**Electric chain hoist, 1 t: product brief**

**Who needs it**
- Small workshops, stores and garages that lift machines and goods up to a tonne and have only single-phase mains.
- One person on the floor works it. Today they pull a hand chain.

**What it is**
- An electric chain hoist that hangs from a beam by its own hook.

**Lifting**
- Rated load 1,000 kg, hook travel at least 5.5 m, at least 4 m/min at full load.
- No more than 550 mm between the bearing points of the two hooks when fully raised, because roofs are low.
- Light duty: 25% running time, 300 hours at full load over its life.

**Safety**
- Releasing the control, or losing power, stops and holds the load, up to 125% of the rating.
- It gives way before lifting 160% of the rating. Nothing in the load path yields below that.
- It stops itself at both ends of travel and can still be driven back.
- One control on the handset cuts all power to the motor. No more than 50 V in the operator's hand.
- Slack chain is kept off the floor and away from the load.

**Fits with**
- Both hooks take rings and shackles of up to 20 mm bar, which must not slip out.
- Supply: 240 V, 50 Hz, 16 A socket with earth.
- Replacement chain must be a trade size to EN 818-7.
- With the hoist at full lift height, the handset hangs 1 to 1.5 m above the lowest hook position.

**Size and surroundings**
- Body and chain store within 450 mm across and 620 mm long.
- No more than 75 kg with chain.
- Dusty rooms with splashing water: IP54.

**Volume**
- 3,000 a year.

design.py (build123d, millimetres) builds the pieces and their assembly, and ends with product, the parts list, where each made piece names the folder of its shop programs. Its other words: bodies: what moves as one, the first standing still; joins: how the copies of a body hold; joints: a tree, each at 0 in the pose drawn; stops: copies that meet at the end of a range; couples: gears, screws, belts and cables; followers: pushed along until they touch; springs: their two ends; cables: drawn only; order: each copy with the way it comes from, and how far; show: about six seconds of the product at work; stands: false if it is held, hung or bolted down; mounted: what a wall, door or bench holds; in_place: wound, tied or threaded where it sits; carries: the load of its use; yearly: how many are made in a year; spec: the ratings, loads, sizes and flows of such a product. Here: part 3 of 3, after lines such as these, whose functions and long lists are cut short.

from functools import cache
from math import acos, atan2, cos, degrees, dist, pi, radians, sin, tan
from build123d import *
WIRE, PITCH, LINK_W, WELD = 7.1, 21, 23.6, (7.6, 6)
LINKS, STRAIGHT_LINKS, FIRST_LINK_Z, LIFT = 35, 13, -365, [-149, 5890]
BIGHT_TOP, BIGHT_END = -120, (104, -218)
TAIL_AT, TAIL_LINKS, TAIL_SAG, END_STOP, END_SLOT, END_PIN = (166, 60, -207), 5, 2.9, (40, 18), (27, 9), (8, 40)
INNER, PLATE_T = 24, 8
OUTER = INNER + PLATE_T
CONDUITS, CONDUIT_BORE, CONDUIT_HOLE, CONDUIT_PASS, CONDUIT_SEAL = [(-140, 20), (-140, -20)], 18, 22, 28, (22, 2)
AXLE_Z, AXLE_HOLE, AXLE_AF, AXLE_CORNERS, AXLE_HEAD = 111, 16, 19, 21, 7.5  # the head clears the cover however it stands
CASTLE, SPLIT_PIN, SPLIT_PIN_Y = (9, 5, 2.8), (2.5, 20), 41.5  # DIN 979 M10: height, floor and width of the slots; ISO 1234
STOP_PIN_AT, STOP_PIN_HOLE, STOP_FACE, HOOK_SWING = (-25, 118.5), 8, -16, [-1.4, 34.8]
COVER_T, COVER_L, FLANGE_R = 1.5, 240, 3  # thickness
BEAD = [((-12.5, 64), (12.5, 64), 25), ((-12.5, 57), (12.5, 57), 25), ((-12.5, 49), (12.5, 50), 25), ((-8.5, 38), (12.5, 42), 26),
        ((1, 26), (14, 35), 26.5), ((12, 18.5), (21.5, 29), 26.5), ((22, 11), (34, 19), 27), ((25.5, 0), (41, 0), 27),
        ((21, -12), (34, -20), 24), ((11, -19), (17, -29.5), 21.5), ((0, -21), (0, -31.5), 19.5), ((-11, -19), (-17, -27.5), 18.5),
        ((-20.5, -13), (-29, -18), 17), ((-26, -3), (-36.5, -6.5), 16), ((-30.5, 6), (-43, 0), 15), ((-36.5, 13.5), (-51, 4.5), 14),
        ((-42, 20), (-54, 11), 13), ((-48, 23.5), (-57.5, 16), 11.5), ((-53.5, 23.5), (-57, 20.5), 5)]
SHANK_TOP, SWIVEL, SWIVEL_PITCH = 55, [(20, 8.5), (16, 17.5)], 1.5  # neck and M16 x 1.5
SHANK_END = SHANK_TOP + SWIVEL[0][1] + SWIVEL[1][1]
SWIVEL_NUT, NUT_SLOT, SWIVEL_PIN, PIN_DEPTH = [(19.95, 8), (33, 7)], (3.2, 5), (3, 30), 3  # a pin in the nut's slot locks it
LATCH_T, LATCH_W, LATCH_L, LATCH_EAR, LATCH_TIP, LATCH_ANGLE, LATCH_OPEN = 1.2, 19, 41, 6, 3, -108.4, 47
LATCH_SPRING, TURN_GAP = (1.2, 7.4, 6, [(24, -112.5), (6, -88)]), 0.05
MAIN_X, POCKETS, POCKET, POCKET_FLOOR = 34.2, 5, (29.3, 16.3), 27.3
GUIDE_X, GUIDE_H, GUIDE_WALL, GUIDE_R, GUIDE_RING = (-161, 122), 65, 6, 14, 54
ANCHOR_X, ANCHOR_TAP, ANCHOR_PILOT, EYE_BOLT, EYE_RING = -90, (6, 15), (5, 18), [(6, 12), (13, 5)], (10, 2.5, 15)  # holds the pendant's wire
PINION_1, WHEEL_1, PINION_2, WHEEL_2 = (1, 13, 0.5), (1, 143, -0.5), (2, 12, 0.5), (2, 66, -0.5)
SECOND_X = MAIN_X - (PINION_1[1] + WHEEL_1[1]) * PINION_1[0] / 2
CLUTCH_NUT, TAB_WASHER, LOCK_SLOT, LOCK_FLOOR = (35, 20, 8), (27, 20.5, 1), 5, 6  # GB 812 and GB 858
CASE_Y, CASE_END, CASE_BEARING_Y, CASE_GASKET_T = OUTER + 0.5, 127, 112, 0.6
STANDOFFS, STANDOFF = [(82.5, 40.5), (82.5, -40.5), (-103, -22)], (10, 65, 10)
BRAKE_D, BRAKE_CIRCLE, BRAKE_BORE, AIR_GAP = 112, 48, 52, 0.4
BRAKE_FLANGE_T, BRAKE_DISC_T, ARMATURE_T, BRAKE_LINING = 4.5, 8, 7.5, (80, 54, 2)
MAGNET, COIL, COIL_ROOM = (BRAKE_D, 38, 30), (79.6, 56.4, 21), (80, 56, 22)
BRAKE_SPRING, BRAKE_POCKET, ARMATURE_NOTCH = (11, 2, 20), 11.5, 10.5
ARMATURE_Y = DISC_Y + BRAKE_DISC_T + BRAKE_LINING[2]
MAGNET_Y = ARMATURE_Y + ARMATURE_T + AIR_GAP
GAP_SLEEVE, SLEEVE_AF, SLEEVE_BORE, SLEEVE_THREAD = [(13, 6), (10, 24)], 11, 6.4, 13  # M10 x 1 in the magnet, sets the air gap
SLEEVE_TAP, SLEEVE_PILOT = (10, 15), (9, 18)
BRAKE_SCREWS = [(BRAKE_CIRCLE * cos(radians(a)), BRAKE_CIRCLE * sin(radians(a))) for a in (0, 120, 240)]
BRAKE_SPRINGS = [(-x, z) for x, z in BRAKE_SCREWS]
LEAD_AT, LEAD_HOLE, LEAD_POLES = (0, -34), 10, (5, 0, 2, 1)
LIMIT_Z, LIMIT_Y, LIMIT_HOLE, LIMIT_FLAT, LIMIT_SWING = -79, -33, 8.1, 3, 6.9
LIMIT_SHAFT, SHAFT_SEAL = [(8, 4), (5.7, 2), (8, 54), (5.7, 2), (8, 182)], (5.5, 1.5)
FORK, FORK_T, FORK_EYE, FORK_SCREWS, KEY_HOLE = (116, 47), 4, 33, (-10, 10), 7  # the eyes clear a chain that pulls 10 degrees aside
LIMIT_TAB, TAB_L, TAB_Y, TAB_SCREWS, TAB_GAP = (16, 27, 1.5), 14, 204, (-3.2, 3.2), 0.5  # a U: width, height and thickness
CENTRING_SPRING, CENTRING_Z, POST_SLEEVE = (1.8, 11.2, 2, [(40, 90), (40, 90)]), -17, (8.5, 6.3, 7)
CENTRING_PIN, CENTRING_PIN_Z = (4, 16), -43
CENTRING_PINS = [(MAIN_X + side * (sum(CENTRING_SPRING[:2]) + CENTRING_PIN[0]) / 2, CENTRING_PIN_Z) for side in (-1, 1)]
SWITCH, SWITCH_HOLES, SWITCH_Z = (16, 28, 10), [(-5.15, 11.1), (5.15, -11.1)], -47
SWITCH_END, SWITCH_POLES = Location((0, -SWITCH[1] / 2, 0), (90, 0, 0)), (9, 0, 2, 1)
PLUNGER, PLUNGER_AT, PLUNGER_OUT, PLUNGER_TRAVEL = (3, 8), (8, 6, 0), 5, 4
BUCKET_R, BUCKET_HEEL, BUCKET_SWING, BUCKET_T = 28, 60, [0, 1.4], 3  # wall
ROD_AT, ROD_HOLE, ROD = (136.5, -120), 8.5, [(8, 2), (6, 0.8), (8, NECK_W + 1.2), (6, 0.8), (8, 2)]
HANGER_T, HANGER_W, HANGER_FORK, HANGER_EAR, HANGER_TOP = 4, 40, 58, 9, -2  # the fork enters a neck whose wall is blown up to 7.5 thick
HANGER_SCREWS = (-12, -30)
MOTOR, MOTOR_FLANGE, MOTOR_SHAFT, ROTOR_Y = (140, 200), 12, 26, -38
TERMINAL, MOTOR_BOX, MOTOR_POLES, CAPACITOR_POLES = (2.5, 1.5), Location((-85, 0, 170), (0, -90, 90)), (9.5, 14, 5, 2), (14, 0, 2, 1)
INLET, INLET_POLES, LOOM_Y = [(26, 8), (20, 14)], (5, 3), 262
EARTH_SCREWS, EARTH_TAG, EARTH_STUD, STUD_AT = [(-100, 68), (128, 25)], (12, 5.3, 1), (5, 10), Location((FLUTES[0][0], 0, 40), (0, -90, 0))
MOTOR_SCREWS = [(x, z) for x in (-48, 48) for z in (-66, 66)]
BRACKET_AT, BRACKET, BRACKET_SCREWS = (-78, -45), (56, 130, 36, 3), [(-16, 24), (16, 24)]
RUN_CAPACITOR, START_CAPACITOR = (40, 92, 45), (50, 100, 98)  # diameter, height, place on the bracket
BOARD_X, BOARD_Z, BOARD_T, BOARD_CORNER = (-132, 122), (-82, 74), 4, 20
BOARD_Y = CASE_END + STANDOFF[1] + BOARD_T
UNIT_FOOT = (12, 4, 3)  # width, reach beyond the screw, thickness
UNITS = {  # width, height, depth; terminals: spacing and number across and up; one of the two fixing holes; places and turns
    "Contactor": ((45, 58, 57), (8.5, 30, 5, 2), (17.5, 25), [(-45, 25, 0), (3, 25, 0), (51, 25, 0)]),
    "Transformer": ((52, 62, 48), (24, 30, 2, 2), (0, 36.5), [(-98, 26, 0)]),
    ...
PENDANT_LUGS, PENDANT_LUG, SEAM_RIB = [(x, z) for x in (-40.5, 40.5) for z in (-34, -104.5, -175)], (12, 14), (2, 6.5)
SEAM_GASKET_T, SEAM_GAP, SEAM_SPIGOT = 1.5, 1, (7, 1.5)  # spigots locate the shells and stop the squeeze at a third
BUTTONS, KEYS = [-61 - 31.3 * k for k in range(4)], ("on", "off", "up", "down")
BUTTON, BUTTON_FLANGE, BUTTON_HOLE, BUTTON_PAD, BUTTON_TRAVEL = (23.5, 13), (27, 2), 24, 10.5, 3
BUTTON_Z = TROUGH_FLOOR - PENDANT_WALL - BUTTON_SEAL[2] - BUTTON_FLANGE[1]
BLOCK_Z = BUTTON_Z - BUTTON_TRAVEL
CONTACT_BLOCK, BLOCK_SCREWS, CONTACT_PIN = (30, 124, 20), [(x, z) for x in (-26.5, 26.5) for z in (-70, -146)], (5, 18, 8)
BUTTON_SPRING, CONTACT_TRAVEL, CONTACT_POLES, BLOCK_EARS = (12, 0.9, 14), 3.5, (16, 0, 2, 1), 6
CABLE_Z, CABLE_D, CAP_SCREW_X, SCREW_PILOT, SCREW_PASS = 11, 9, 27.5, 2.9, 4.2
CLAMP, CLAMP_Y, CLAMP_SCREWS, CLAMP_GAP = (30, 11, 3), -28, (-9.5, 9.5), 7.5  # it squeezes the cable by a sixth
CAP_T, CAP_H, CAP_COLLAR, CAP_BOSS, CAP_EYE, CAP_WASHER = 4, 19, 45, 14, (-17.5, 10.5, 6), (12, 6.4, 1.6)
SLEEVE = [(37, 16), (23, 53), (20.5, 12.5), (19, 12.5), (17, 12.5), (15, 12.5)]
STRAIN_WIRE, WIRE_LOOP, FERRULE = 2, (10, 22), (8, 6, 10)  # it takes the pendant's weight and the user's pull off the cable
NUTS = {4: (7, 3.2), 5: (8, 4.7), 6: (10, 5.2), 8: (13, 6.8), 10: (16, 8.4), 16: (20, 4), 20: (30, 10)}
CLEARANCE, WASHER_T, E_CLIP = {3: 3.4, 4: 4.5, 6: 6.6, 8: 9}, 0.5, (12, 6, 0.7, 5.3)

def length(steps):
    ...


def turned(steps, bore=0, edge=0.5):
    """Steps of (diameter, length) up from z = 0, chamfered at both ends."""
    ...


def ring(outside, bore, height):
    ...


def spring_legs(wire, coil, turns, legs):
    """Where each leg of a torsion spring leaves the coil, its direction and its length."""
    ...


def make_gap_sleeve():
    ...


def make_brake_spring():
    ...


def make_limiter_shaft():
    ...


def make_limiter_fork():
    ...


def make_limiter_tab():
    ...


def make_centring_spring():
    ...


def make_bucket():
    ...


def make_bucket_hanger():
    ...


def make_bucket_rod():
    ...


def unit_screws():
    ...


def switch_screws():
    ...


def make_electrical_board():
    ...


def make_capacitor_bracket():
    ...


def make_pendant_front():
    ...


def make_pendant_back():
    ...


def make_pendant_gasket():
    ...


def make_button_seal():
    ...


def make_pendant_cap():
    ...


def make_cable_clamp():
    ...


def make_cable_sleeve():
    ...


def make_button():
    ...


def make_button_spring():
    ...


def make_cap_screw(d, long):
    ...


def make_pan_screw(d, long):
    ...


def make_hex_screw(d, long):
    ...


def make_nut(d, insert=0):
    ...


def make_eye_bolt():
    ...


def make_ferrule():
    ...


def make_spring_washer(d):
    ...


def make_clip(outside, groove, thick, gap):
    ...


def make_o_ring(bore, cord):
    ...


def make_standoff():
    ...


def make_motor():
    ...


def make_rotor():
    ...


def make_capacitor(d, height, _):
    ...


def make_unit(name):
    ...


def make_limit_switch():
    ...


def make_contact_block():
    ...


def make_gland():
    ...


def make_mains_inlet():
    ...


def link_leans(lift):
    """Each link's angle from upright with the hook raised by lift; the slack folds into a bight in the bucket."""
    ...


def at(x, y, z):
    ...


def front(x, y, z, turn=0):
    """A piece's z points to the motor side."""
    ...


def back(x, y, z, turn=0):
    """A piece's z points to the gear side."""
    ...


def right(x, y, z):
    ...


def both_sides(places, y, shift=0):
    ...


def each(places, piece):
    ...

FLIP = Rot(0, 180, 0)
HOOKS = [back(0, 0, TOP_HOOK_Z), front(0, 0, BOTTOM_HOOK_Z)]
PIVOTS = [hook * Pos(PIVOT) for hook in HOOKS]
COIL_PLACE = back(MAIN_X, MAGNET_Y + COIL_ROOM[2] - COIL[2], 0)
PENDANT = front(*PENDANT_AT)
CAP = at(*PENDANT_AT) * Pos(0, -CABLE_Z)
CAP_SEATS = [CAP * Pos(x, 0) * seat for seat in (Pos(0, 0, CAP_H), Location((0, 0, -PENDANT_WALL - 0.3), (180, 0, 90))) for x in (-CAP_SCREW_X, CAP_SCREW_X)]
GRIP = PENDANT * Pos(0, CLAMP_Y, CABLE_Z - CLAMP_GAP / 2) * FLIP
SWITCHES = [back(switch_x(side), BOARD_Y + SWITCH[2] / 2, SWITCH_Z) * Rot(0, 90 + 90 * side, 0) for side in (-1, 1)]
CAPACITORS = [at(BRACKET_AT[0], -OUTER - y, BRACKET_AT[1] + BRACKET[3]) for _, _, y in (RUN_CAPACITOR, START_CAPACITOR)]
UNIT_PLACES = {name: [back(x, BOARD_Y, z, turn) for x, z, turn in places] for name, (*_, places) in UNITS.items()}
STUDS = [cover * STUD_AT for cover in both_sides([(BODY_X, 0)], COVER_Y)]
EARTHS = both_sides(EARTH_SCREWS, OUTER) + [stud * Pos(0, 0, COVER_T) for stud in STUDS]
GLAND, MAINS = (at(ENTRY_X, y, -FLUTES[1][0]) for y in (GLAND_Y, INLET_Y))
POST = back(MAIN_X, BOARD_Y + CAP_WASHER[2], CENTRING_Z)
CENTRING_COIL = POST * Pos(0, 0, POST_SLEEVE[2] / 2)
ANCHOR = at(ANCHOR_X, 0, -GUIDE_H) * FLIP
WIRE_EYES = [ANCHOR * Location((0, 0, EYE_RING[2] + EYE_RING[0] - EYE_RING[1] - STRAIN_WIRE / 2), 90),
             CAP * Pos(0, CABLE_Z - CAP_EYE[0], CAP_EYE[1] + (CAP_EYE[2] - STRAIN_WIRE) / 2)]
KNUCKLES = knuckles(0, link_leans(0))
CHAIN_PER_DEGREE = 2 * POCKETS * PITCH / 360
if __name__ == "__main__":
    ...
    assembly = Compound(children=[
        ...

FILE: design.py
        *each([back(MAIN_X + x, CASE_END + BRAKE_FLANGE_T, z) for x, z in BRAKE_SCREWS], make_gap_sleeve()),  # Gap sleeve
        *each([back(MAIN_X + x, MAGNET_Y - AIR_GAP, z) for x, z in BRAKE_SPRINGS], make_brake_spring()),  # Brake spring
        *each([back(MAIN_X + x, MAGNET_Y + MAGNET[2], z) for x, z in BRAKE_SCREWS], make_hex_screw(6, 65)),  # Brake screw

        at(MAIN_X, 0, LIMIT_Z + LIMIT_FLAT) * make_limiter_fork(),  # Limiter fork-1
        back(MAIN_X, LIMIT_Y, LIMIT_Z) * make_limiter_shaft(),  # Limiter shaft-1
        *each(both_sides([(MAIN_X, LIMIT_Z)], INNER + PLATE_T / 2), make_o_ring(*SHAFT_SEAL)),  # Shaft seal
        *each([at(MAIN_X, y, LIMIT_Z - LIMIT_FLAT) * FLIP for y in FORK_SCREWS], make_cap_screw(4, 10)),  # Fork screw
        at(MAIN_X, TAB_Y, LIMIT_Z + LIMIT_FLAT) * make_limiter_tab(),  # Limiter tab-1

        *each([at(MAIN_X, TAB_Y + y, LIMIT_Z + LIMIT_FLAT + LIMIT_TAB[2]) for y in TAB_SCREWS], make_cap_screw(3, 8)),  # Tab screw
        *each([back(x, BOARD_Y - BOARD_T, z) for x, z in CENTRING_PINS], turned([CENTRING_PIN], 2.4)),  # Centring pin
        POST * FLIP * ring(*CAP_WASHER),  # Post washer-1
        POST * ring(*POST_SLEEVE),  # Post sleeve-1
        CENTRING_COIL * make_centring_spring(),  # Centring spring-1
        POST * Pos(0, 0, POST_SLEEVE[2]) * make_pan_screw(6, 16),  # Post screw-1
        *each(SWITCHES, make_limit_switch()),  # Limit switch

        *each([switch * Location(PLUNGER_AT, (0, -90, 0)) * Pos(0, 0, -PLUNGER_OUT) for switch in SWITCHES], turned([PLUNGER])),  # Limit plunger
        *each([back(x, BOARD_Y + SWITCH[2], z) for x, z in switch_screws()], make_pan_screw(3, 14)),  # Switch screw

        at(ROD_AT[0], 0, ROD_AT[1]) * make_bucket(),  # Bucket-1
        at(ROD_AT[0], 0, ROD_AT[1]) * make_bucket_hanger(),  # Bucket hanger-1
        *each([right(GUIDE_X[1] + HANGER_T, 0, z) for z in HANGER_SCREWS], make_cap_screw(6, 16)),  # Hanger screw
        back(ROD_AT[0], -length(ROD) / 2, ROD_AT[1]) * make_bucket_rod(),  # Bucket rod-1
        *each(both_sides([ROD_AT], ROD[2][1] / 2), make_clip(*E_CLIP)),  # Rod clip

        front(MAIN_X, -OUTER, 0) * make_motor(),  # Motor-1
        front(MAIN_X, ROTOR_Y, 0) * make_rotor(),  # Rotor-1
        *each([front(MAIN_X + x, -OUTER - MOTOR_FLANGE, z) for x, z in MOTOR_SCREWS], make_spring_washer(8)),  # Motor washer
        *each([front(MAIN_X + x, -OUTER - MOTOR_FLANGE - WASHER_T, z) for x, z in MOTOR_SCREWS], make_cap_screw(8, 20)),  # Motor screw
        at(BRACKET_AT[0], -OUTER, BRACKET_AT[1]) * make_capacitor_bracket(),  # Capacitor bracket-1
        *each([front(BRACKET_AT[0] + x, -OUTER - BRACKET[3], BRACKET_AT[1] + z) for x, z in BRACKET_SCREWS], make_cap_screw(6, 10)),  # Bracket screw
        CAPACITORS[0] * make_capacitor(*RUN_CAPACITOR),  # Run capacitor-1
        CAPACITORS[1] * make_capacitor(*START_CAPACITOR),  # Start capacitor-1
        *each([place * FLIP * Pos(0, 0, BRACKET[3]) for place in CAPACITORS], make_nut(8)),  # Capacitor nut
        *each(STUDS, turned([EARTH_STUD], edge=0)),  # Earth stud
        *each(EARTHS, ring(*EARTH_TAG)),  # Earth tag
        *each([place * Pos(0, 0, EARTH_TAG[2]) for place in EARTHS], make_spring_washer(5)),  # Earth washer
        *each([place * Pos(0, 0, EARTH_TAG[2] + WASHER_T) for place in EARTHS[:4]], make_pan_screw(5, 8)),  # Earth screw
        *each([place * Pos(0, 0, EARTH_TAG[2] + WASHER_T) for place in EARTHS[4:]], make_nut(5)),  # Earth nut
        *each([back(x, CASE_END, z) for x, z in STANDOFFS], make_standoff()),  # Standoff
        front(0, BOARD_Y, 0) * make_electrical_board(),  # Electrical board-1
        *each([back(x, BOARD_Y, z) for x, z in STANDOFFS], make_cap_screw(6, 12)),  # Board screw
        *each(UNIT_PLACES["Contactor"], make_unit("Contactor")),  # Contactor
        *each(UNIT_PLACES["Transformer"], make_unit("Transformer")),  # Transformer
        *each(UNIT_PLACES["Rectifier"], make_unit("Rectifier")),  # Rectifier
        *each(UNIT_PLACES["Reversing relay"], make_unit("Reversing relay")),  # Reversing relay
        *each(UNIT_PLACES["Fuse holder"], make_unit("Fuse holder")),  # Fuse holder
        *each(UNIT_PLACES["Terminal strip"], make_unit("Terminal strip")),  # Terminal strip
        *each([back(x, BOARD_Y + UNIT_FOOT[2], z) for x, z, _ in unit_screws()], make_pan_screw(4, 8)),  # Unit screw
        GLAND * FLIP * make_gland(),  # Gland-1
        GLAND * Pos(0, 0, COVER_T) * make_nut(16),  # Gland nut-1
        MAINS * make_mains_inlet(),  # Mains inlet-1
        MAINS * Pos(0, 0, COVER_T) * make_nut(20),  # Inlet nut-1

        PENDANT * make_pendant_front(),  # Pendant front-1
        PENDANT * FLIP * make_pendant_gasket(),  # Pendant gasket-1
        PENDANT * FLIP * Pos(0, 0, SEAM_GAP) * make_pendant_back(),  # Pendant back-1
        *each([PENDANT * FLIP * Pos(x, y, SEAM_GAP + PENDANT_LUG[1]) for x, y in PENDANT_LUGS], make_pan_screw(3.5, 25)),  # Pendant screw
        CAP * make_pendant_cap(),  # Pendant cap-1
        CAP * make_cable_sleeve(),  # Cable sleeve-1
        *each(CAP_SEATS, ring(*CAP_WASHER)),  # Cap washer
        *each([seat * Pos(0, 0, CAP_WASHER[2]) for seat in CAP_SEATS[:2]], make_pan_screw(6, 35)),  # Cap screw
        *each([seat * Pos(0, 0, CAP_WASHER[2]) for seat in CAP_SEATS[2:]], make_nut(6, 1.8)),  # Cap nut
        GRIP * make_cable_clamp(),  # Cable clamp-1
        *each([GRIP * Pos(x, 0, CLAMP[2]) for x in CLAMP_SCREWS], make_pan_screw(3.5, 13)),  # Clamp screw
        PENDANT * Pos(0, 0, BUTTON_Z + BUTTON_FLANGE[1]) * make_button_seal(),  # Button seal-1
        *each([PENDANT * Pos(0, y, BUTTON_Z) for y in BUTTONS], make_button()),  # Button
        *each([PENDANT * Pos(0, y, BLOCK_Z) for y in BUTTONS], make_button_spring()),  # Button spring
        PENDANT * Pos(0, 0, BLOCK_Z) * make_contact_block(),  # Contact block-1
        *each([PENDANT * Pos(0, y, BLOCK_Z + CONTACT_PIN[2]) * FLIP for y in BUTTONS], turned([CONTACT_PIN[:2]])),  # Contact plunger
        *each([PENDANT * Pos(x, y, BLOCK_Z - BLOCK_EARS - UNIT_FOOT[2]) * FLIP for x, y in BLOCK_SCREWS], make_pan_screw(3.5, 13)),  # Block screw
        ANCHOR * make_eye_bolt(),  # Eye bolt-1
        *each([eye * Pos(0, 0, WIRE_LOOP[1]) for eye in WIRE_EYES], make_ferrule()),  # Ferrule
    ])


# ---- Wiring

def poles(unit, place, grid, height, labels):
    return {f"{unit}.{label}": place * spot * Pos(0, 0, height + TERMINAL[1]) for label, spot in zip(labels.split(), grid)}


def terminals():
    """KM, KU and KD are the main, up and down contactors, SU and SD the upper and lower limit switches, D the reversing relay."""
    ways = "L N U1 U2 Z1 Z2 T1 24 hold on up down "
    on_board = {"Contactor": ("KM KU KD", "1 2 3 4 5 6 21 22 A1 A2"), "Transformer": ("T", "L N 24 0"), "Rectifier": ("R", "~1 ~2 + -"),
                "Reversing relay": ("D", "in1 in2 A1 out1 out2 A2"), "Fuse holder": ("F", "1 2"), "Terminal strip": ("X", ways + ways.replace(" ", "' "))}
    found = poles("M", front(MAIN_X, -OUTER, 0) * MOTOR_BOX, GridLocations(*MOTOR_POLES), 0, "U1 U2 Z1 Z2 run1 run2 start1 start2 T1 T2")
    found |= poles("mains", MAINS, PolarLocations(*INLET_POLES), INLET[1][1], "PE L N")
    found |= poles("coil", COIL_PLACE * Pos(LEAD_AT), GridLocations(*LEAD_POLES), MAGNET[2], "+ -")
    found |= {f"PE.{k}": place * Pos(0, 0.5 - EARTH_TAG[0] / 2, EARTH_TAG[2]) for k, place in enumerate(EARTHS, 1)}
    for name, (units, labels) in on_board.items():
        for unit, place in zip(units.split(), UNIT_PLACES[name]):
            found |= poles(unit, place, GridLocations(*UNITS[name][1]), UNITS[name][0][2], labels)
    for unit, place in zip(("SD", "SU"), SWITCHES):
        found |= poles(unit, place * SWITCH_END, GridLocations(*SWITCH_POLES), 0, "1 2")
    for unit, place, size in zip(("run", "start"), CAPACITORS, (RUN_CAPACITOR, START_CAPACITOR)):
        found |= poles(unit, place, GridLocations(*CAPACITOR_POLES), size[1], "1 2")
    for unit, y in zip(KEYS, BUTTONS):
        found |= poles(unit, PENDANT * Pos(0, y, BLOCK_Z) * FLIP, GridLocations(*CONTACT_POLES), CONTACT_BLOCK[2], "1 2")
    return found


def cable(d, colour, *places):
    points = [place.position for place in places]
    runs = [b - a for a, b in zip(points[:1] + points, points[1:] + points[-1:])]
    ways = [Vector(run.X, run.Y * (point.Y < LOOM_Y), run.Z).normalized() for run, point in zip(runs, points)]
    return {"d": d, "finish": f"{colour} plastic", "through": [["frame", point, way] for point, way in zip(points, ways)]}


def wiring():
    pole, wires = terminals(), []

    def tail(name, rise=8):
        return [pole[name], pole[name] * Pos(0, 0, rise)]

    def loom(name):
        x, y, z = tail(name)[1].position
        return tail(name) + [Pos(x, LOOM_Y, z)] * (y < LOOM_Y - 8)

    def through(conduit, dx=0, dz=0):
        x, z = CONDUITS[conduit]
        return [at(x + dx, y, z + dz) for y in (-70, -OUTER, OUTER, BOARD_Y - 10, BOARD_Y + 10)]

    nets = {"brown": ["X.L F.1", "F.2 T.L KM.1", "KM.2 KU.1 KU.3 KD.1 KD.3"], "blue": ["X.N T.N KM.3", "X.U2 KM.4 KU.5 KD.5 R.~2"],
            "black": ["X.U1 KU.2 KD.2 R.~1", "X.Z1 KU.4 KD.6", "X.Z2 KU.6 KD.4"],
            "red": ["T.24 X.T1 D.A1", "X.hold KM.5", "X.on KM.6 KM.A1", "X.up D.in1", "D.out1 SU.1", "SU.2 KD.21", "KD.22 KU.A1",
                    "X.down D.in2", "D.out2 SD.1", "SD.2 KU.21", "KU.22 KD.A1"], "white": ["T.0 KM.A2 KU.A2 KD.A2 D.A2"]}
    for colour, lines in nets.items():
        d = 2 if colour in ("red", "white") else 2.8
        wires += [cable(d, colour, *loom(a), *loom(b)[::-1]) for net in map(str.split, lines) for a, b in zip(net, net[1:])]
    spare = [at(-120, -90, -45), at(-135, -90, -25), at(-135, -225, -10), at(-138, -225, 20)]  # lets the cover come off
    feeds = {"mains.L": "brown", "mains.N": "blue", "M.U1": "black", "M.U2": "black", "M.Z1": "grey", "M.Z2": "grey"}
    for spot, (name, colour) in zip(PolarLocations(4, 6), feeds.items()):
        way = f"X.{name.split('.')[1]}'"
        wires.append(cable(2.8, colour, *tail(name), at(-120, -175, -45), *spare, *through(0, spot.position.X, spot.position.Y), *loom(way)[::-1]))
    # the motor's thermal contact feeds the pendant: when it opens, every contactor drops and the brake closes
    for name, way, dz in (("M.T1", "X.T1'", 6.5), ("M.T2", "X.24", -6.5)):
        wires.append(cable(2, "red", *tail(name), at(-125, -190, dz), *through(1, 0, dz), *loom(way)[::-1]))
    earths = [("mains.PE", [at(-120, -175, -45), *spare, at(-120, -70, 62)], "PE.1"), ("PE.1", [*through(0)[:3], at(-138, 60, 30)], "PE.3"),
              ("PE.2", [at(125, -190, 20), at(125, -190, -5)], "PE.5"), ("PE.4", [at(125, 170, 30), at(125, 170, 5)], "PE.6")]
    wires += [cable(2.8, "green", *tail(a), *way, *tail(b)[::-1]) for a, way, b in earths]
    wires += [cable(2, "yellow", *tail(f"M.{unit}{k}"), at(-75, -168, 68), *tail(f"{unit}.{k}", 20)[::-1]) for unit in ("run", "start") for k in (1, 2)]
    for z, sign in ((22, "+"), (18, "-")):
        edge = [at(BOARD_X[1] + 6, y, z) for y in (BOARD_Y - 7, BOARD_Y + 30)]
        wires.append(cable(2, "red", *tail(f"coil.{sign}", 3), *edge, *tail(f"R.{sign}")[::-1]))
    inside = PENDANT * Pos(0, CLAMP_Y - 9, CABLE_Z)
    # the pendant's cable is 5.3 m long and drawn short
    wires.append(cable(CABLE_D, "black", inside, CAP, CAP * Pos(0, 0, length(SLEEVE)), CAP * Pos(0, 0, length(SLEEVE) + 15),
                       *[GLAND * Pos(0, 0, z) for z in (-40, -25, 8, 18)], at(-125, -115, -62), *through(1)))
    for core, end in {"24": "off.1", "hold": "off.2", "on": "on.2", "up": "up.2", "down": "down.2"}.items():
        wires.append(cable(1.8, "red", through(1)[-1], *loom(f"X.{core}'")[::-1]))
        wires.append(cable(1.8, "red", inside, PENDANT * Pos(0, -42, -13), *tail(end)[::-1]))
    return wires + [cable(1.8, "red", *tail(a), *tail(b)[::-1]) for a, b in (("off.2", "on.1"), ("on.1", "up.1"), ("up.1", "down.1"))]


def strain_wire():
    """From the eye bolt along the cable to the cap's eye, with a ferruled loop at each end; it is 4.75 m long, shorter than the cable, and drawn short."""
    wide, long = WIRE_LOOP
    strand = [(wide / 2, wide / 2), (STRAIN_WIRE / 2, long), (STRAIN_WIRE / 2, long + FERRULE[2])]
    top, foot = ([eye * Pos(x, 0, z) for x, z in [*strand[::-1], (0, 0), *[(-x, z) for x, z in strand]]] for eye in WIRE_EYES)
    beside = CAP * Pos(0, CABLE_D, length(SLEEVE) + 15)
    return cable(STRAIN_WIRE, "clear", *top, beside, *foot[::-1]) | {"finish": "steel"}


# ---- The product

X, Y, Z = Vector(1, 0, 0), Vector(0, 1, 0), Vector(0, 0, 1)
RATIO = WHEEL_1[1] / PINION_1[1] * WHEEL_2[1] / PINION_2[1]
LINK_BODIES = ["hook block"] + [f"link {k + 1}" for k in range(STRAIGHT_LINKS, LINKS)]


def copies(name, last, first=1):
    return [f"{name}-{k}" for k in range(first, last + 1)]


def made(material, finish, *names, **more):
    return {name: {"folder": name.lower().replace(" ", "_"), "material": material, "finish": finish, **more} for name in names}


def bought(what, *names, **more):
    return {name: {"bought": what, **more} for name in names}


def thread(d, pitch, start, end, male=True, place=(0, 0)):
    return {"male": male, "d": d, "pitch": pitch, "from": [*place, start], "to": [*place, end]}


def joint(name, kind, on, place, axis, span=None, **more):
    return {"name": name, "type": kind, "on": on, "moves": name, "at": place.position, "axis": axis, **({"range": span} if span else {}), **more}


def stop(name, value, *between):
    return {"joint": name, "at": value, "between": between}


def spring(copy, place, fitted, foot, head):
    return {"copy": copy, "from": [foot, place.position], "to": [head, (place * Pos(0, 0, fitted)).position]}


def legged_spring(copy, place, size, *bodies, **more):
    tips = [(place * Pos(start + way * leg)).position for start, way, leg in spring_legs(*size)]
    return {"copy": copy, "from": [bodies[0], tips[0]], "to": [bodies[1], tips[1]], **more}


def put(way, travel, *steps):
    """One step for each name, or list of copies, all from the same side."""
    lists = [step if isinstance(step, list) else [step if step[0] == "@" or step[-1].isdigit() else f"{step}-1"] for step in steps]
    return [{"put": names, "from": way, "travel": travel} for names in lists]


def group(name, first, *steps):
    return {"group": name, "steps": [{"put": [first]}, *steps]}


def bearing(name, k=1):
    return [f"{name} bearing inner-{k}", f"{name} bearing outer-{k}"]


def latched(name, hook, k, *more):
    pivot = Plane(PIVOTS[k - 1])
    away = Plane(PIVOTS[k - 1] * Rot(0, 0, LATCH_ANGLE + 40)).y_dir * -14
    swung_in = {"put": [f"Latch-{k}"], "turn": {"at": pivot.origin, "axis": pivot.z_dir, "angle": 40}, "path": [away, Y * 40]}
    return group(name, hook, *put(-X, 20, f"Latch spring-{k}"), swung_in, *put(pivot.z_dir, 40, f"Latch screw-{k}"), *put(-pivot.z_dir, 20, f"Latch nut-{k}"), *more)


def earthed(k, mouth):
    inside = (f"Earth tag-{k + 4}", f"Earth washer-{k + 4}", f"Earth nut-{k}")
    return put(X, 20, f"Earth stud-{k}") + [{"put": [name], "path": [X * -15, mouth * 60]} for name in inside]


def move(seconds, **values):
    return {"move": {name.replace("_", " "): value for name, value in values.items()}, "seconds": seconds}


def hoisted(lift):
    change = [a - b for a, b in zip(link_leans(lift), link_leans(0))]
    bends = {f"link {k + 1}": change[k] - change[k - 1] for k in range(STRAIGHT_LINKS, LINKS)}
    return {**move(0.1, motor=lift / CHAIN_PER_DEGREE * RATIO, **bends), "steady": True}


STEEL, BLACK, PAINT = {"material": "steel", "finish": "steel"}, {"material": "steel", "finish": "blackened steel"}, "#e8a317 paint"
MOTOR_TYPE = "flange motor 240 V 1500 W 1400 rpm, 25% duty, with start switch and a thermal protector on terminals of its own"
product = {
    "name": "Electric chain hoist, 1 t",
    "yearly": 3000,

    "pieces": {
        **made("structural steel S355", "dark grey paint", "Gear plate", "Motor plate"),
        **made("steel DC01", PAINT, "Motor cover", "Gear cover"),
        **made("steel DC01", "zinc steel", "Latch"),
        **made("structural steel S355", "zinc steel", "Limiter fork", "Limiter tab", "Bucket hanger", "Capacitor bracket", "Cable clamp", "Stripper"),
        **made("mild steel S235", "zinc steel", "Conduit", "End stop", "Electrical board"),
        **made("mild steel S235", "zinc steel", "Magnet body", threads=[thread(10, 1, 0, SLEEVE_TAP[1], False, place) for place in BRAKE_SCREWS]),
        **made("mild steel S235", "blackened steel", "Armature", "Brake flange"),
        **made("steel C45", "zinc steel", "Stay", "Stop pin", "Bucket rod", "Limiter shaft"),
        **made("steel C45", "zinc steel", "Swivel nut", threads=[thread(SWIVEL[1][0], SWIVEL_PITCH, 0, length(SWIVEL_NUT), False)]),
        **made("steel C45", "steel", "Clutch base", "Pressure plate", "Spring seat", "Nut washer"),
        **made("steel C45", "blackened steel", "Brake hub"),
        **made("steel C45", PAINT, "Holder half"),
        **made("free-cutting steel 11SMnPb30", "zinc steel", "Hook spacer"),
        **made("free-cutting steel 11SMnPb30", "zinc steel", "Gap sleeve", threads=[thread(10, 1, length(GAP_SLEEVE), length(GAP_SLEEVE) - SLEEVE_THREAD)]),
        **made("alloy steel 42CrMo4", "#b5261c paint", "Top hook"),
        **made("alloy steel 42CrMo4", "#b5261c paint", "Bottom hook",
               threads=[{"male": True, "d": SWIVEL[1][0], "pitch": SWIVEL_PITCH, "from": Y * SHANK_END, "to": Y * (SHANK_END - SWIVEL[1][1] + SWIVEL_PITCH)}]),
        **made("alloy steel 42CrMo4", "zinc steel", "Hook axle"),
        **made("case-hardening steel 16MnCr5", "steel", "Sprocket", "Input shaft", "Clutch shaft", "Clutch gear", "Output gear"),
        **made("spring steel", "zinc steel", "Limit spring", "Holder spring", "Brake spring", "Button spring"),
        **made("spring steel", "zinc steel", "Latch spring", "Centring spring", flexible=True),
        **made("ductile iron", "dark grey paint", "Chain guide"),
        **made("aluminium A380", "aluminium", "Gear case"),
        **made("aluminium 6061-T6", "aluminium", "Brake disc"),
        **made("aluminium 3003-H14", "aluminium", "Nameplate"),

        **made("bakelite", "#5a4632 plastic", "Clutch lining", "Brake lining"),  # phenolic friction compound
        **made("rubber NBR", "black rubber", "Cable sleeve"),
        **made("foam", "black rubber", "Cover gasket", "Pendant gasket", "Button seal"),  # closed-cell NBR sponge
        **made("rubber NBR", "black rubber", "Case gasket"),
        **made("HDPE", "#303236 plastic", "Bucket"),
        **made("ABS V0", "#f0c419 plastic", "Pendant front", "Pendant back", "Pendant cap"),
        **made("ABS V0", "#44474c plastic", "Button"),
        **bought("load chain 7.1 x 21 EN 818-7, 6.6 m", "Chain link", "Stowed chain", **STEEL),
        **bought(MOTOR_TYPE, "Motor", material="steel", finish="grey paint", grams=14000),
        **bought(MOTOR_TYPE, "Rotor", **STEEL),
        **bought("ball bearing 6009-2RS NR", "Sprocket bearing inner", "Sprocket bearing outer", **STEEL),
        **bought("ball bearing 6204-2RS NR", "Pinion bearing inner", "Pinion bearing outer", **STEEL),
        **bought("ball bearing 6005-2RS", "Input bearing inner", "Input bearing outer", **STEEL),
        **bought("ball bearing 6004-2RS", "Clutch bearing inner", "Clutch bearing outer", **STEEL),
        **bought("drawn cup needle bearing HK 2016-2RS", "Needle bearing", **STEEL),
        **bought("thrust ball bearing 51104", "Thrust bearing lower", "Thrust bearing upper", **STEEL),
        **bought("disc spring DIN 2093 C 100 x 51 x 2.7", "Disc spring", material="spring steel", finish="blackened steel"),
        **bought("tab washer GB 858 20", "Tab washer", **STEEL),  # one of its six tabs is drawn, as bent after the nut is set
        **bought("slotted round nut GB 812 M20 x 1.5", "Clutch nut", **STEEL, threads=[thread(20, 1.5, 0, CLUTCH_NUT[2], False)]),
        **bought("circlip DIN 471 42 x 1.75", "Gear circlip", material="spring steel", finish="blackened steel", flexible=True),
        **bought("circlip DIN 471 25 x 1.2", "Hub circlip", material="spring steel", finish="blackened steel", flexible=True),
        **bought("parallel key DIN 6885 8 x 7 x 20", "Key", **STEEL),
        **bought("spring pin ISO 8752 6 x 16", "Dowel", **BLACK),
        **bought("spring pin ISO 8752 8 x 40", "End stop pin", **BLACK),
        **bought("spring pin ISO 8752 4 x 16", "Centring pin", **BLACK), **bought("spring pin ISO 8752 3 x 30", "Swivel pin", **BLACK),
        **bought("castle nut DIN 979 M10", "Axle nut", material="steel", finish="zinc steel", threads=[thread(10, 1.5, 0, CASTLE[0], False)]),
        **bought("split pin ISO 1234 2.5 x 20", "Split pin", material="steel", finish="zinc steel", set=True),
        **bought("eye bolt M6 x 12", "Eye bolt", material="steel", finish="zinc steel", threads=[thread(6, 1, 0, -EYE_BOLT[0][1])]),
        **bought("ferrule for 2 mm wire rope", "Ferrule", material="aluminium", finish="aluminium"),
        **bought("hexagon spacer M6 x 65, male and female", "Standoff", **STEEL,
                 threads=[thread(6, 1, 0, -STANDOFF[2]), thread(6, 1, STANDOFF[1], STANDOFF[1] - 12, False)]),
        **bought("potted brake coil 108 V DC 45 W, 25% duty", "Brake coil", material="copper", finish="copper", grams=300),
        **bought("run capacitor 30 uF 450 V", "Run capacitor", material="PP", finish="white plastic", grams=130, threads=[thread(8, 1.25, 0, -12)]),
        **bought("start capacitor 170 uF 330 V", "Start capacitor", material="PP", finish="black plastic", grams=200, threads=[thread(8, 1.25, 0, -12)]),
        **bought("contactor 12 A, 3 poles and 1 break contact, 24 V coil", "Contactor", material="PA6", finish="light grey plastic", grams=200),
        **bought("safety transformer 240 V to 24 V 20 VA, short-circuit proof, with thermal fuse", "Transformer", material="PA6", finish="black plastic", grams=500),
        **bought("half-wave rectifier, brake power supply 240 V AC to 108 V DC 1 A, with fast DC cut-off", "Rectifier", material="PA6", finish="black plastic", grams=30),
        **bought("reversing interlock relay 24 V: one direction at a time, 0.5 s pause before the other", "Reversing relay",
                 material="PA6", finish="light grey plastic", grams=40),
        **bought("fuse holder with 16 A slow fuse", "Fuse holder", material="PA6", finish="grey plastic", grams=15),
        **bought("barrier terminal strip 12 ways 20 A", "Terminal strip", material="PA6", finish="white plastic", grams=70),
        **bought("limit micro switch 5 A, break contact, trips at 1 mm of its 4 mm travel", "Limit switch", "Limit plunger", material="PA6", finish="black plastic"),
        **bought("push switch block 24 V 3 A, 1 break and 3 make contacts", "Contact block", "Contact plunger", material="PA6", finish="black plastic"),
        **bought("sealed mains inlet 250 V 16 A, 2 poles and earth", "Mains inlet", material="PA6", finish="black plastic", threads=[thread(20, 1.5, 0, INLET[1][1])]),
        **bought("earth ring terminal M5", "Earth tag", material="brass", finish="brass"),
        **bought("spacer sleeve 6.3 x 8.5 x 2", "Cover sleeve", **STEEL), **bought("spacer sleeve 6.3 x 8.5 x 7", "Post sleeve", **STEEL),
        **bought("GLAND M16", "Gland"), **bought("ORING 22x2", "Conduit seal"), **bought("ORING 5.5x1.5", "Shaft seal"),
        **bought("STUD M5x10", "Earth stud"), **bought("DIN137 M5", "Earth washer"), **bought("ISO4032 M5", "Earth nut"),
        **bought("lock nut M16 x 1.5 for cable glands", "Gland nut", material="PA6", finish="grey plastic", threads=[thread(16, 1.5, 0, NUTS[16][1], False)]),
        # metal threads without a lock nut, tab or spring washer are fitted with thread locker
        **bought("ISO4762 M3x8", "Tab screw"), **bought("ISO4762 M4x10", "Fork screw"), **bought("ISO7045 M6x16", "Post screw"),
        **bought("ISO4762 M6x10", "Cover screw", "Bracket screw"), **bought("ISO4762 M6x12", "Board screw"),
        **bought("ISO4762 M6x16", "Stripper screw", "Hanger screw"), **bought("ISO4762 M6x20", "Case screw"),
        **bought("ISO4017 M6x65", "Brake screw"), **bought("ISO4762 M8x20", "Motor screw"), **bought("ISO4762 M8x30", "Holder bolt"),
        **bought("ISO7045 M3x14", "Switch screw"), **bought("ISO7045 M4x8", "Unit screw"), **bought("ISO7045 M4x25", "Latch screw"),
        **bought("ISO7045 M5x8", "Earth screw"), **bought("ISO7045 M6x35", "Cap screw"), **bought("ISO7089 M6", "Cap washer", "Post washer"),
        **bought("TAPPING 3.5x13", "Block screw", "Clamp screw"), **bought("TAPPING 3.5x25", "Pendant screw"),
        **bought("ISO7040 M6", "Cap nut"), **bought("ISO4032 M8", "Holder nut", "Capacitor nut"), **bought("ISO4032 M10", "Stay nut"),
        **bought("ISO4035 M20x1.5", "Inlet nut"), **bought("ISO10511 M4", "Latch nut"), **bought("ISO7089 M10", "Axle washer"),
        **bought("DIN137 M8", "Motor washer", "Holder washer"), **bought("DIN137 M10", "Stay washer"), **bought("DIN6799 6", "Rod clip"),
        **bought("RIVET 3x2.3", "Nameplate rivet")},
    "bodies": {
        "frame": ["Gear plate-1"],
        "motor": ["Rotor-1", "Input shaft-1", "Input bearing inner-1", "Key-1", "Brake hub-1", "Hub circlip-1", "Brake disc-1", *copies("Brake lining", 2)],
        # the clutch gear and its linings slip on the rest under an overload
        "clutch": ["Clutch shaft-1", "Pinion bearing inner-1", "Clutch base-1", "Clutch gear-1", *copies("Clutch lining", 2), "Pressure plate-1",
                   "Disc spring-1", "Spring seat-1", "Clutch bearing inner-1", "Nut washer-1", "Tab washer-1", "Clutch nut-1"],
        "sprocket": ["Sprocket-1", "Needle bearing-1", *copies("Sprocket bearing inner", 2), "Output gear-1", "Gear circlip-1"],
        "brake": ["Armature-1"],
        "limiter": ["Limiter fork-1", "Limiter shaft-1", "Limiter tab-1", *copies("Tab screw", 2), *copies("Shaft seal", 2), *copies("Fork screw", 2)],
        "lower limit": ["Limit plunger-1"], "upper limit": ["Limit plunger-2"],
        "hook block": [*copies("Holder half", 2), *copies("Holder bolt", 2), *copies("Holder washer", 2), *copies("Holder nut", 2),
                       "Thrust bearing lower-1", "Holder spring-1", *copies("Chain link", STRAIGHT_LINKS)],
        "swivel": ["Bottom hook-1", "Thrust bearing upper-1", "Swivel nut-1", "Swivel pin-1", "Latch screw-2", "Latch nut-2", "Latch spring-2"],
        "top hook": ["Top hook-1", "Latch screw-1", "Latch nut-1", "Latch spring-1"],
        "top latch": ["Latch-1"], "bottom latch": ["Latch-2"], "bucket": ["Bucket-1"],
        **{f"link {k + 1}": [f"Chain link-{k + 1}"] for k in range(STRAIGHT_LINKS, LINKS)},
        "slack end": ["Stowed chain-1", "Limit spring-1", "End stop-1", "End stop pin-1"],
        **{key: [f"Button-{k}"] for k, key in enumerate(KEYS, 1)},
        **{f"{key} contact": [f"Contact plunger-{k}"] for k, key in enumerate(KEYS, 1)}},
    "joins": [
        *[[inner, "Sprocket-1", "press"] for inner in copies("Sprocket bearing inner", 2)],
        ["Input bearing inner-1", "Input shaft-1", "press"], ["Pinion bearing inner-1", "Clutch shaft-1", "press"],
        ["Earth stud-1", "Motor cover-1", "press"], ["Earth stud-2", "Gear cover-1", "press"],  # self-clinching
        *[[dowel, "Gear plate-1", "press"] for dowel in copies("Dowel", 2)], ["End stop pin-1", "End stop-1", "press"],
        ["Needle bearing-1", "Sprocket-1", "press"], ["Swivel pin-1", "Bottom hook-1", "press"],
        *[[pin, "Electrical board-1", "press"] for pin in copies("Centring pin", 2)], ["Button seal-1", "Pendant front-1", "glue"],
        *[[lining, "Clutch gear-1", "glue"] for lining in copies("Clutch lining", 2)],
        *[[lining, "Brake disc-1", "glue"] for lining in copies("Brake lining", 2)], ["Brake coil-1", "Magnet body-1", "glue"],
        *[[f"Chain link-{k + 1}", f"Chain link-{k}", "linked"] for k in range(1, STRAIGHT_LINKS)], ["End stop pin-1", "Stowed chain-1", "linked"],
        # the limit springs are free buffers, threaded on the chain
        *[["Holder spring-1", half, "rests"] for half in copies("Holder half", 2)], ["Limit spring-1", "Stowed chain-1", "rests"]],
    "joints": [
        joint("brake", "slide", "frame", at(MAIN_X, ARMATURE_Y, 0), Y, [0, AIR_GAP]),
        joint("motor", "hinge", "frame", at(MAIN_X, 0, 0), Y, after={"brake": AIR_GAP}, holds_by=["Armature-1", "Brake lining-2"]),
        joint("clutch", "hinge", "frame", at(SECOND_X, 0, 0), Y),
        joint("sprocket", "hinge", "frame", at(MAIN_X, 0, 0), Y),
        joint("hook block", "cord", "frame", at(0, 0, 0), -Z, LIFT),  # at each end a limit spring rocks the limiter
        *[joint(body, "hinge", on, at(x, 0, z), Y, [-90, 90], limp=True, slack=True)
          for on, body, (x, z) in zip(LINK_BODIES, LINK_BODIES[1:], KNUCKLES[STRAIGHT_LINKS:])],
        joint("slack end", "hinge", LINK_BODIES[-1], at(KNUCKLES[-1][0], 0, BIGHT_END[1]), Z, [-0.5, 0.5], slack=True),  # it pays out link by link
        # the bucket also swings 12 degrees outward, and the stowed chain with it
        joint("bucket", "hinge", "frame", at(ROD_AT[0], 0, ROD_AT[1]), Y, BUCKET_SWING, slack=True),
        joint("swivel", "hinge", "hook block", HOOKS[1], Z),
        joint("top hook", "hinge", "frame", at(0, 0, AXLE_Z), Y, HOOK_SWING, holds_by="load"),  # once hung, the frame swings under it
        joint("top latch", "hinge", "top hook", PIVOTS[0], Y, [0, LATCH_OPEN]),
        joint("bottom latch", "hinge", "swivel", PIVOTS[1], -Y, [0, LATCH_OPEN]),
        joint("limiter", "hinge", "frame", at(MAIN_X, 0, LIMIT_Z), Y, [-LIMIT_SWING, LIMIT_SWING]),
        *[joint(name, "slide", "frame", switch * Pos(PLUNGER_AT), way, [0, PLUNGER_TRAVEL])
          for name, switch, way in zip(("lower limit", "upper limit"), SWITCHES, (-X, X))],
        *[joint(name, "slide", "frame", PENDANT * Pos(0, y, z), Y, [0, travel]) for key, y in zip(KEYS, BUTTONS)
          for name, z, travel in ((key, BUTTON_Z, BUTTON_TRAVEL), (f"{key} contact", BLOCK_Z, CONTACT_TRAVEL))]],
    "stops": [
        stop("brake", 0, "Armature-1", "Brake lining-2"), stop("brake", AIR_GAP, "Armature-1", "Magnet body-1"),
        *[stop("top hook", end, "Top hook-1", "Stop pin-1") for end in HOOK_SWING],
        stop("top latch", 0, "Latch-1", "Top hook-1"), stop("bottom latch", 0, "Latch-2", "Bottom hook-1"),
        *[stop("limiter", end, "Limiter fork-1", "Chain guide-1") for end in (-LIMIT_SWING, LIMIT_SWING)],
        *[stop(key, end, f"Button-{k}", other) for k, key in enumerate(KEYS, 1) for end, other in ((0, "Button seal-1"), (BUTTON_TRAVEL, "Contact block-1"))]],
    "couples": [
        {"follows": "clutch", "drive": "motor", "ratio": -PINION_1[1] / WHEEL_1[1], "between": ["Clutch gear-1", "Input shaft-1"]},
        {"follows": "sprocket", "drive": "clutch", "ratio": -PINION_2[1] / WHEEL_2[1], "between": ["Output gear-1", "Clutch shaft-1"]},
        {"follows": "hook block", "drive": "sprocket", "ratio": -CHAIN_PER_DEGREE, "drum": "Sprocket-1"}],
    "followers": [
        *[{"joint": name, "between": [f"Limit plunger-{k}", "Limiter tab-1"], "toward": -1} for k, name in ((1, "lower limit"), (2, "upper limit"))],
        *[{"joint": f"{key} contact", "between": [f"Contact plunger-{k}", f"Button-{k}"], "toward": -1} for k, key in enumerate(KEYS, 1)]],
    "springs": [
        *[spring(f"Brake spring-{k}", back(MAIN_X + x, MAGNET_Y - AIR_GAP, z), BRAKE_SPRING[2], "brake", "frame") for k, (x, z) in enumerate(BRAKE_SPRINGS, 1)],
        legged_spring("Centring spring-1", CENTRING_COIL, CENTRING_SPRING, "frame", "limiter", window=True),
        *[spring(f"Button spring-{k + 1}", PENDANT * Pos(0, y, BLOCK_Z), BUTTON_SPRING[2], "frame", KEYS[k]) for k, y in enumerate(BUTTONS)],
        legged_spring("Latch spring-1", PIVOTS[0], LATCH_SPRING, "top latch", "top hook"),
        legged_spring("Latch spring-2", PIVOTS[1], LATCH_SPRING, "bottom latch", "swivel")],
    "cables": [
        {"d": WIRE, "finish": "steel", "through": [["frame", at(0, 0, 0).position, -Z], ["hook block", at(0, 0, KNUCKLES[STRAIGHT_LINKS][1]).position, -Z]]},
        strain_wire(), *wiring()],
    "order": [
        {"put": ["Gear plate-1"]}, *put(Y, 30, copies("Dowel", 2)),
        group("motor side", "Motor plate-1", *put(Y, 30, bearing("Sprocket"))), group("sprocket", "Sprocket-1", *put(Y, 40, "Needle bearing")),
        *put(-Y, 130, bearing("Sprocket", 2), copies("Stay", 4), copies("Conduit seal", 4, 3), copies("Conduit", 2), copies("Conduit seal", 2),
             "Stop pin", "Chain guide", "@sprocket", "@motor side"),
        *put(-Y, 30, copies("Stay washer", 4), copies("Stay nut", 4)), *put(Y, 30, copies("Stay washer", 8, 5), copies("Stay nut", 8, 5)),
        *put(-Z, 90, "Stripper", copies("Stripper screw", 2), "Eye bolt"),
        group("pinion", "Clutch shaft-1", *put(-Y, 30, bearing("Pinion"))), group("input", "Input shaft-1", *put(Y, 60, bearing("Input"))),
        group("first stage", "Clutch gear-1", *put(-Y, 10, "Clutch lining-1"), *put(Y, 10, "Clutch lining-2", "Pressure plate"), *put(X, 30, "@input")),
        # the nut draws the clutch together before the case slides over both bearings
        *put(Y, 220, "@pinion", "Output gear", "Gear circlip", "Clutch base", "@first stage", "Disc spring", "Spring seat", bearing("Clutch"),
             "Nut washer", "Tab washer", "Clutch nut", "Case gasket", "Gear case", copies("Case screw", 4)),
        *put(-Y, 220, ["Motor-1", "Rotor-1"], copies("Motor washer", 4), copies("Motor screw", 4)),
        group("lined disc", "Brake disc-1", *put(-Y, 10, "Brake lining-1"), *put(Y, 10, "Brake lining-2")),
        group("magnet", "Magnet body-1", *put(-Y, 40, "Brake coil", copies("Brake spring", 3), "Armature", copies("Gap sleeve", 3))), *put(X, 20, "Key"),
        *put(Y, 80, "Brake flange", "Brake hub", "Hub circlip", "@lined disc", "@magnet", copies("Brake screw", 3)),
        group("sealed shaft", "Limiter shaft-1", *put(-Y, 70, "Shaft seal-2", "Shaft seal-1")), *put(Y, 250, "@sealed shaft"),
        {"put": ["Limiter fork-1"], "path": [X * 70, Z * -50]}, *put(-Z, 30, copies("Fork screw", 2)),
        group("board", "Electrical board-1", *put(Y, 20, copies("Centring pin", 2))),
        *put(Y, 80, copies("Standoff", 3), "@board", copies("Board screw", 3), "Limiter tab"), *put(Z, 30, copies("Tab screw", 2)),
        *put(Y, 40, "Post washer", "Post sleeve", "Centring spring", "Post screw"),
        *put(Y, 70, *[[f"Limit switch-{k}", f"Limit plunger-{k}"] for k in (1, 2)], copies("Switch screw", 4),
             *[copies(name, len(places)) for name, places in UNIT_PLACES.items()], copies("Unit screw", len(unit_screws()))),
        {"put": ["Capacitor bracket-1"], "path": [Y * -20, X * -120]}, *put(-Y, 30, copies("Bracket screw", 2)),
        *[step for k, way in enumerate((-Y, -Y, Y, Y), 1) for step in put(way, 30, f"Earth tag-{k}", f"Earth washer-{k}", f"Earth screw-{k}")],
        *put(Z, 40, "Run capacitor", "Start capacitor"), *put(-Z, 30, copies("Capacitor nut", 2)),
        latched("top hook", "Top hook-1", 1), *put(Z, 60, "@top hook", copies("Hook spacer", 2)), *put(-Y, 90, "Hook axle"),
        *put(Y, 30, "Axle washer", "Axle nut"), *put(-X, 30, "Split pin"),
        *put(X, 60, "Bucket hanger", copies("Hanger screw", 2)),
        # the chain is fed over the sprocket in one length; spring, end stop and pin go on its tail before the bucket is hung
        group("end stop", "End stop-1", *put(Y, 50, "End stop pin")),
        group("bucket", "Bucket-1", *[{"put": [name], "path": [Y * -TAIL_AT[1], X * x, Z * 160]} for name, x in (("Limit spring-1", -14), ("@end stop", -36))]),
        *put(-Z, 60, "@bucket"), *put(Y, 100, "Bucket rod"), *put(-X, 15, copies("Rod clip", 2)),
        *[{"put": [link], "in_place": "threaded"} for link in copies("Chain link", LINKS) + ["Stowed chain-1"]],
        latched("bottom hook", "Bottom hook-1", 2, *put(Z, 40, ["Thrust bearing lower-1", "Thrust bearing upper-1"], "Swivel nut"), *put(Y, 40, "Swivel pin")),
        *put(-Z, 175, "Holder spring"), *put(Y, 40, "Holder half-2"),
        *put(-Y, 60, "@bottom hook", "Holder half-1", copies("Holder bolt", 2)), *put(Y, 30, copies("Holder washer", 2), copies("Holder nut", 2)),
        group("pendant", "Pendant front-1", *put(Z, 130, "Cable sleeve", "Pendant cap", copies("Cap washer", 2), copies("Cap screw", 2)),
              *[{"put": names, "path": [Z * -15, Y * 40]} for names in (copies("Cap washer", 4, 3), copies("Cap nut", 2))],
              *put(Y, 50, "Button seal", copies("Button", 4), copies("Button spring", 4), ["Contact block-1", *copies("Contact plunger", 4)],
                   copies("Block screw", 4), "Cable clamp", copies("Clamp screw", 2), "Pendant gasket", "Pendant back", copies("Pendant screw", 6))),
        group("motor cover", "Motor cover-1", *put(-Y, 20, "Nameplate-1", copies("Nameplate rivet", 4)), *put(-Z, 30, "Gland", "Mains inlet"),
              {"put": ["Gland nut-1", "Inlet nut-1"], "path": [Z * 30, Y * 200]}, *earthed(1, Y)),
        group("gear cover", "Gear cover-1", *put(Y, 20, "Nameplate-2", copies("Nameplate rivet", 8, 5)), *earthed(2, -Y)),
        *put(-Y, 260, "Cover gasket-1", copies("Cover sleeve", 6), "@motor cover", "@pendant", copies("Cover screw", 4), "Cover screw-6"),
        {"put": ["Cover screw-5"], "path": [Y * -20, Z * -100]}, *put(-X, 60, copies("Ferrule", 2)),
        *put(Y, 260, "Cover gasket-2", copies("Cover sleeve", 12, 7), "@gear cover", copies("Cover screw", 12, 7))],
    "show": [
        move(0.4, bottom_latch=LATCH_OPEN, on=BUTTON_TRAVEL), move(0.4, bottom_latch=0, on=0),
        move(0.2, up=BUTTON_TRAVEL, brake=AIR_GAP), *[hoisted(lift) for lift in range(7, 106, 7)], move(0.2, up=0, brake=0),
        move(1.4, swivel=360),
        move(0.2, down=BUTTON_TRAVEL, brake=AIR_GAP), *[hoisted(lift) for lift in range(98, -1, -7)], move(0.2, down=0, brake=0)],
    "carries": [{"on": ["Bottom hook-1"], "newtons": 9810}],
    "stands": False,
    "mounted": ["Top hook-1"],

    "spec": {"volts": 240, "watts": 1500, "size": [400, 550, 750], "grams": 60000,
             "work": [{"drive": "motor", "by": "motor", "out": "hook block", "newtons": 9810, "rated": 10200}],
             "loads": [{"on": "Bottom hook-1", "newtons": 9810, "way": -Z, "at": (HOOKS[1] * Pos(BEAD[10][0])).position}]},
}
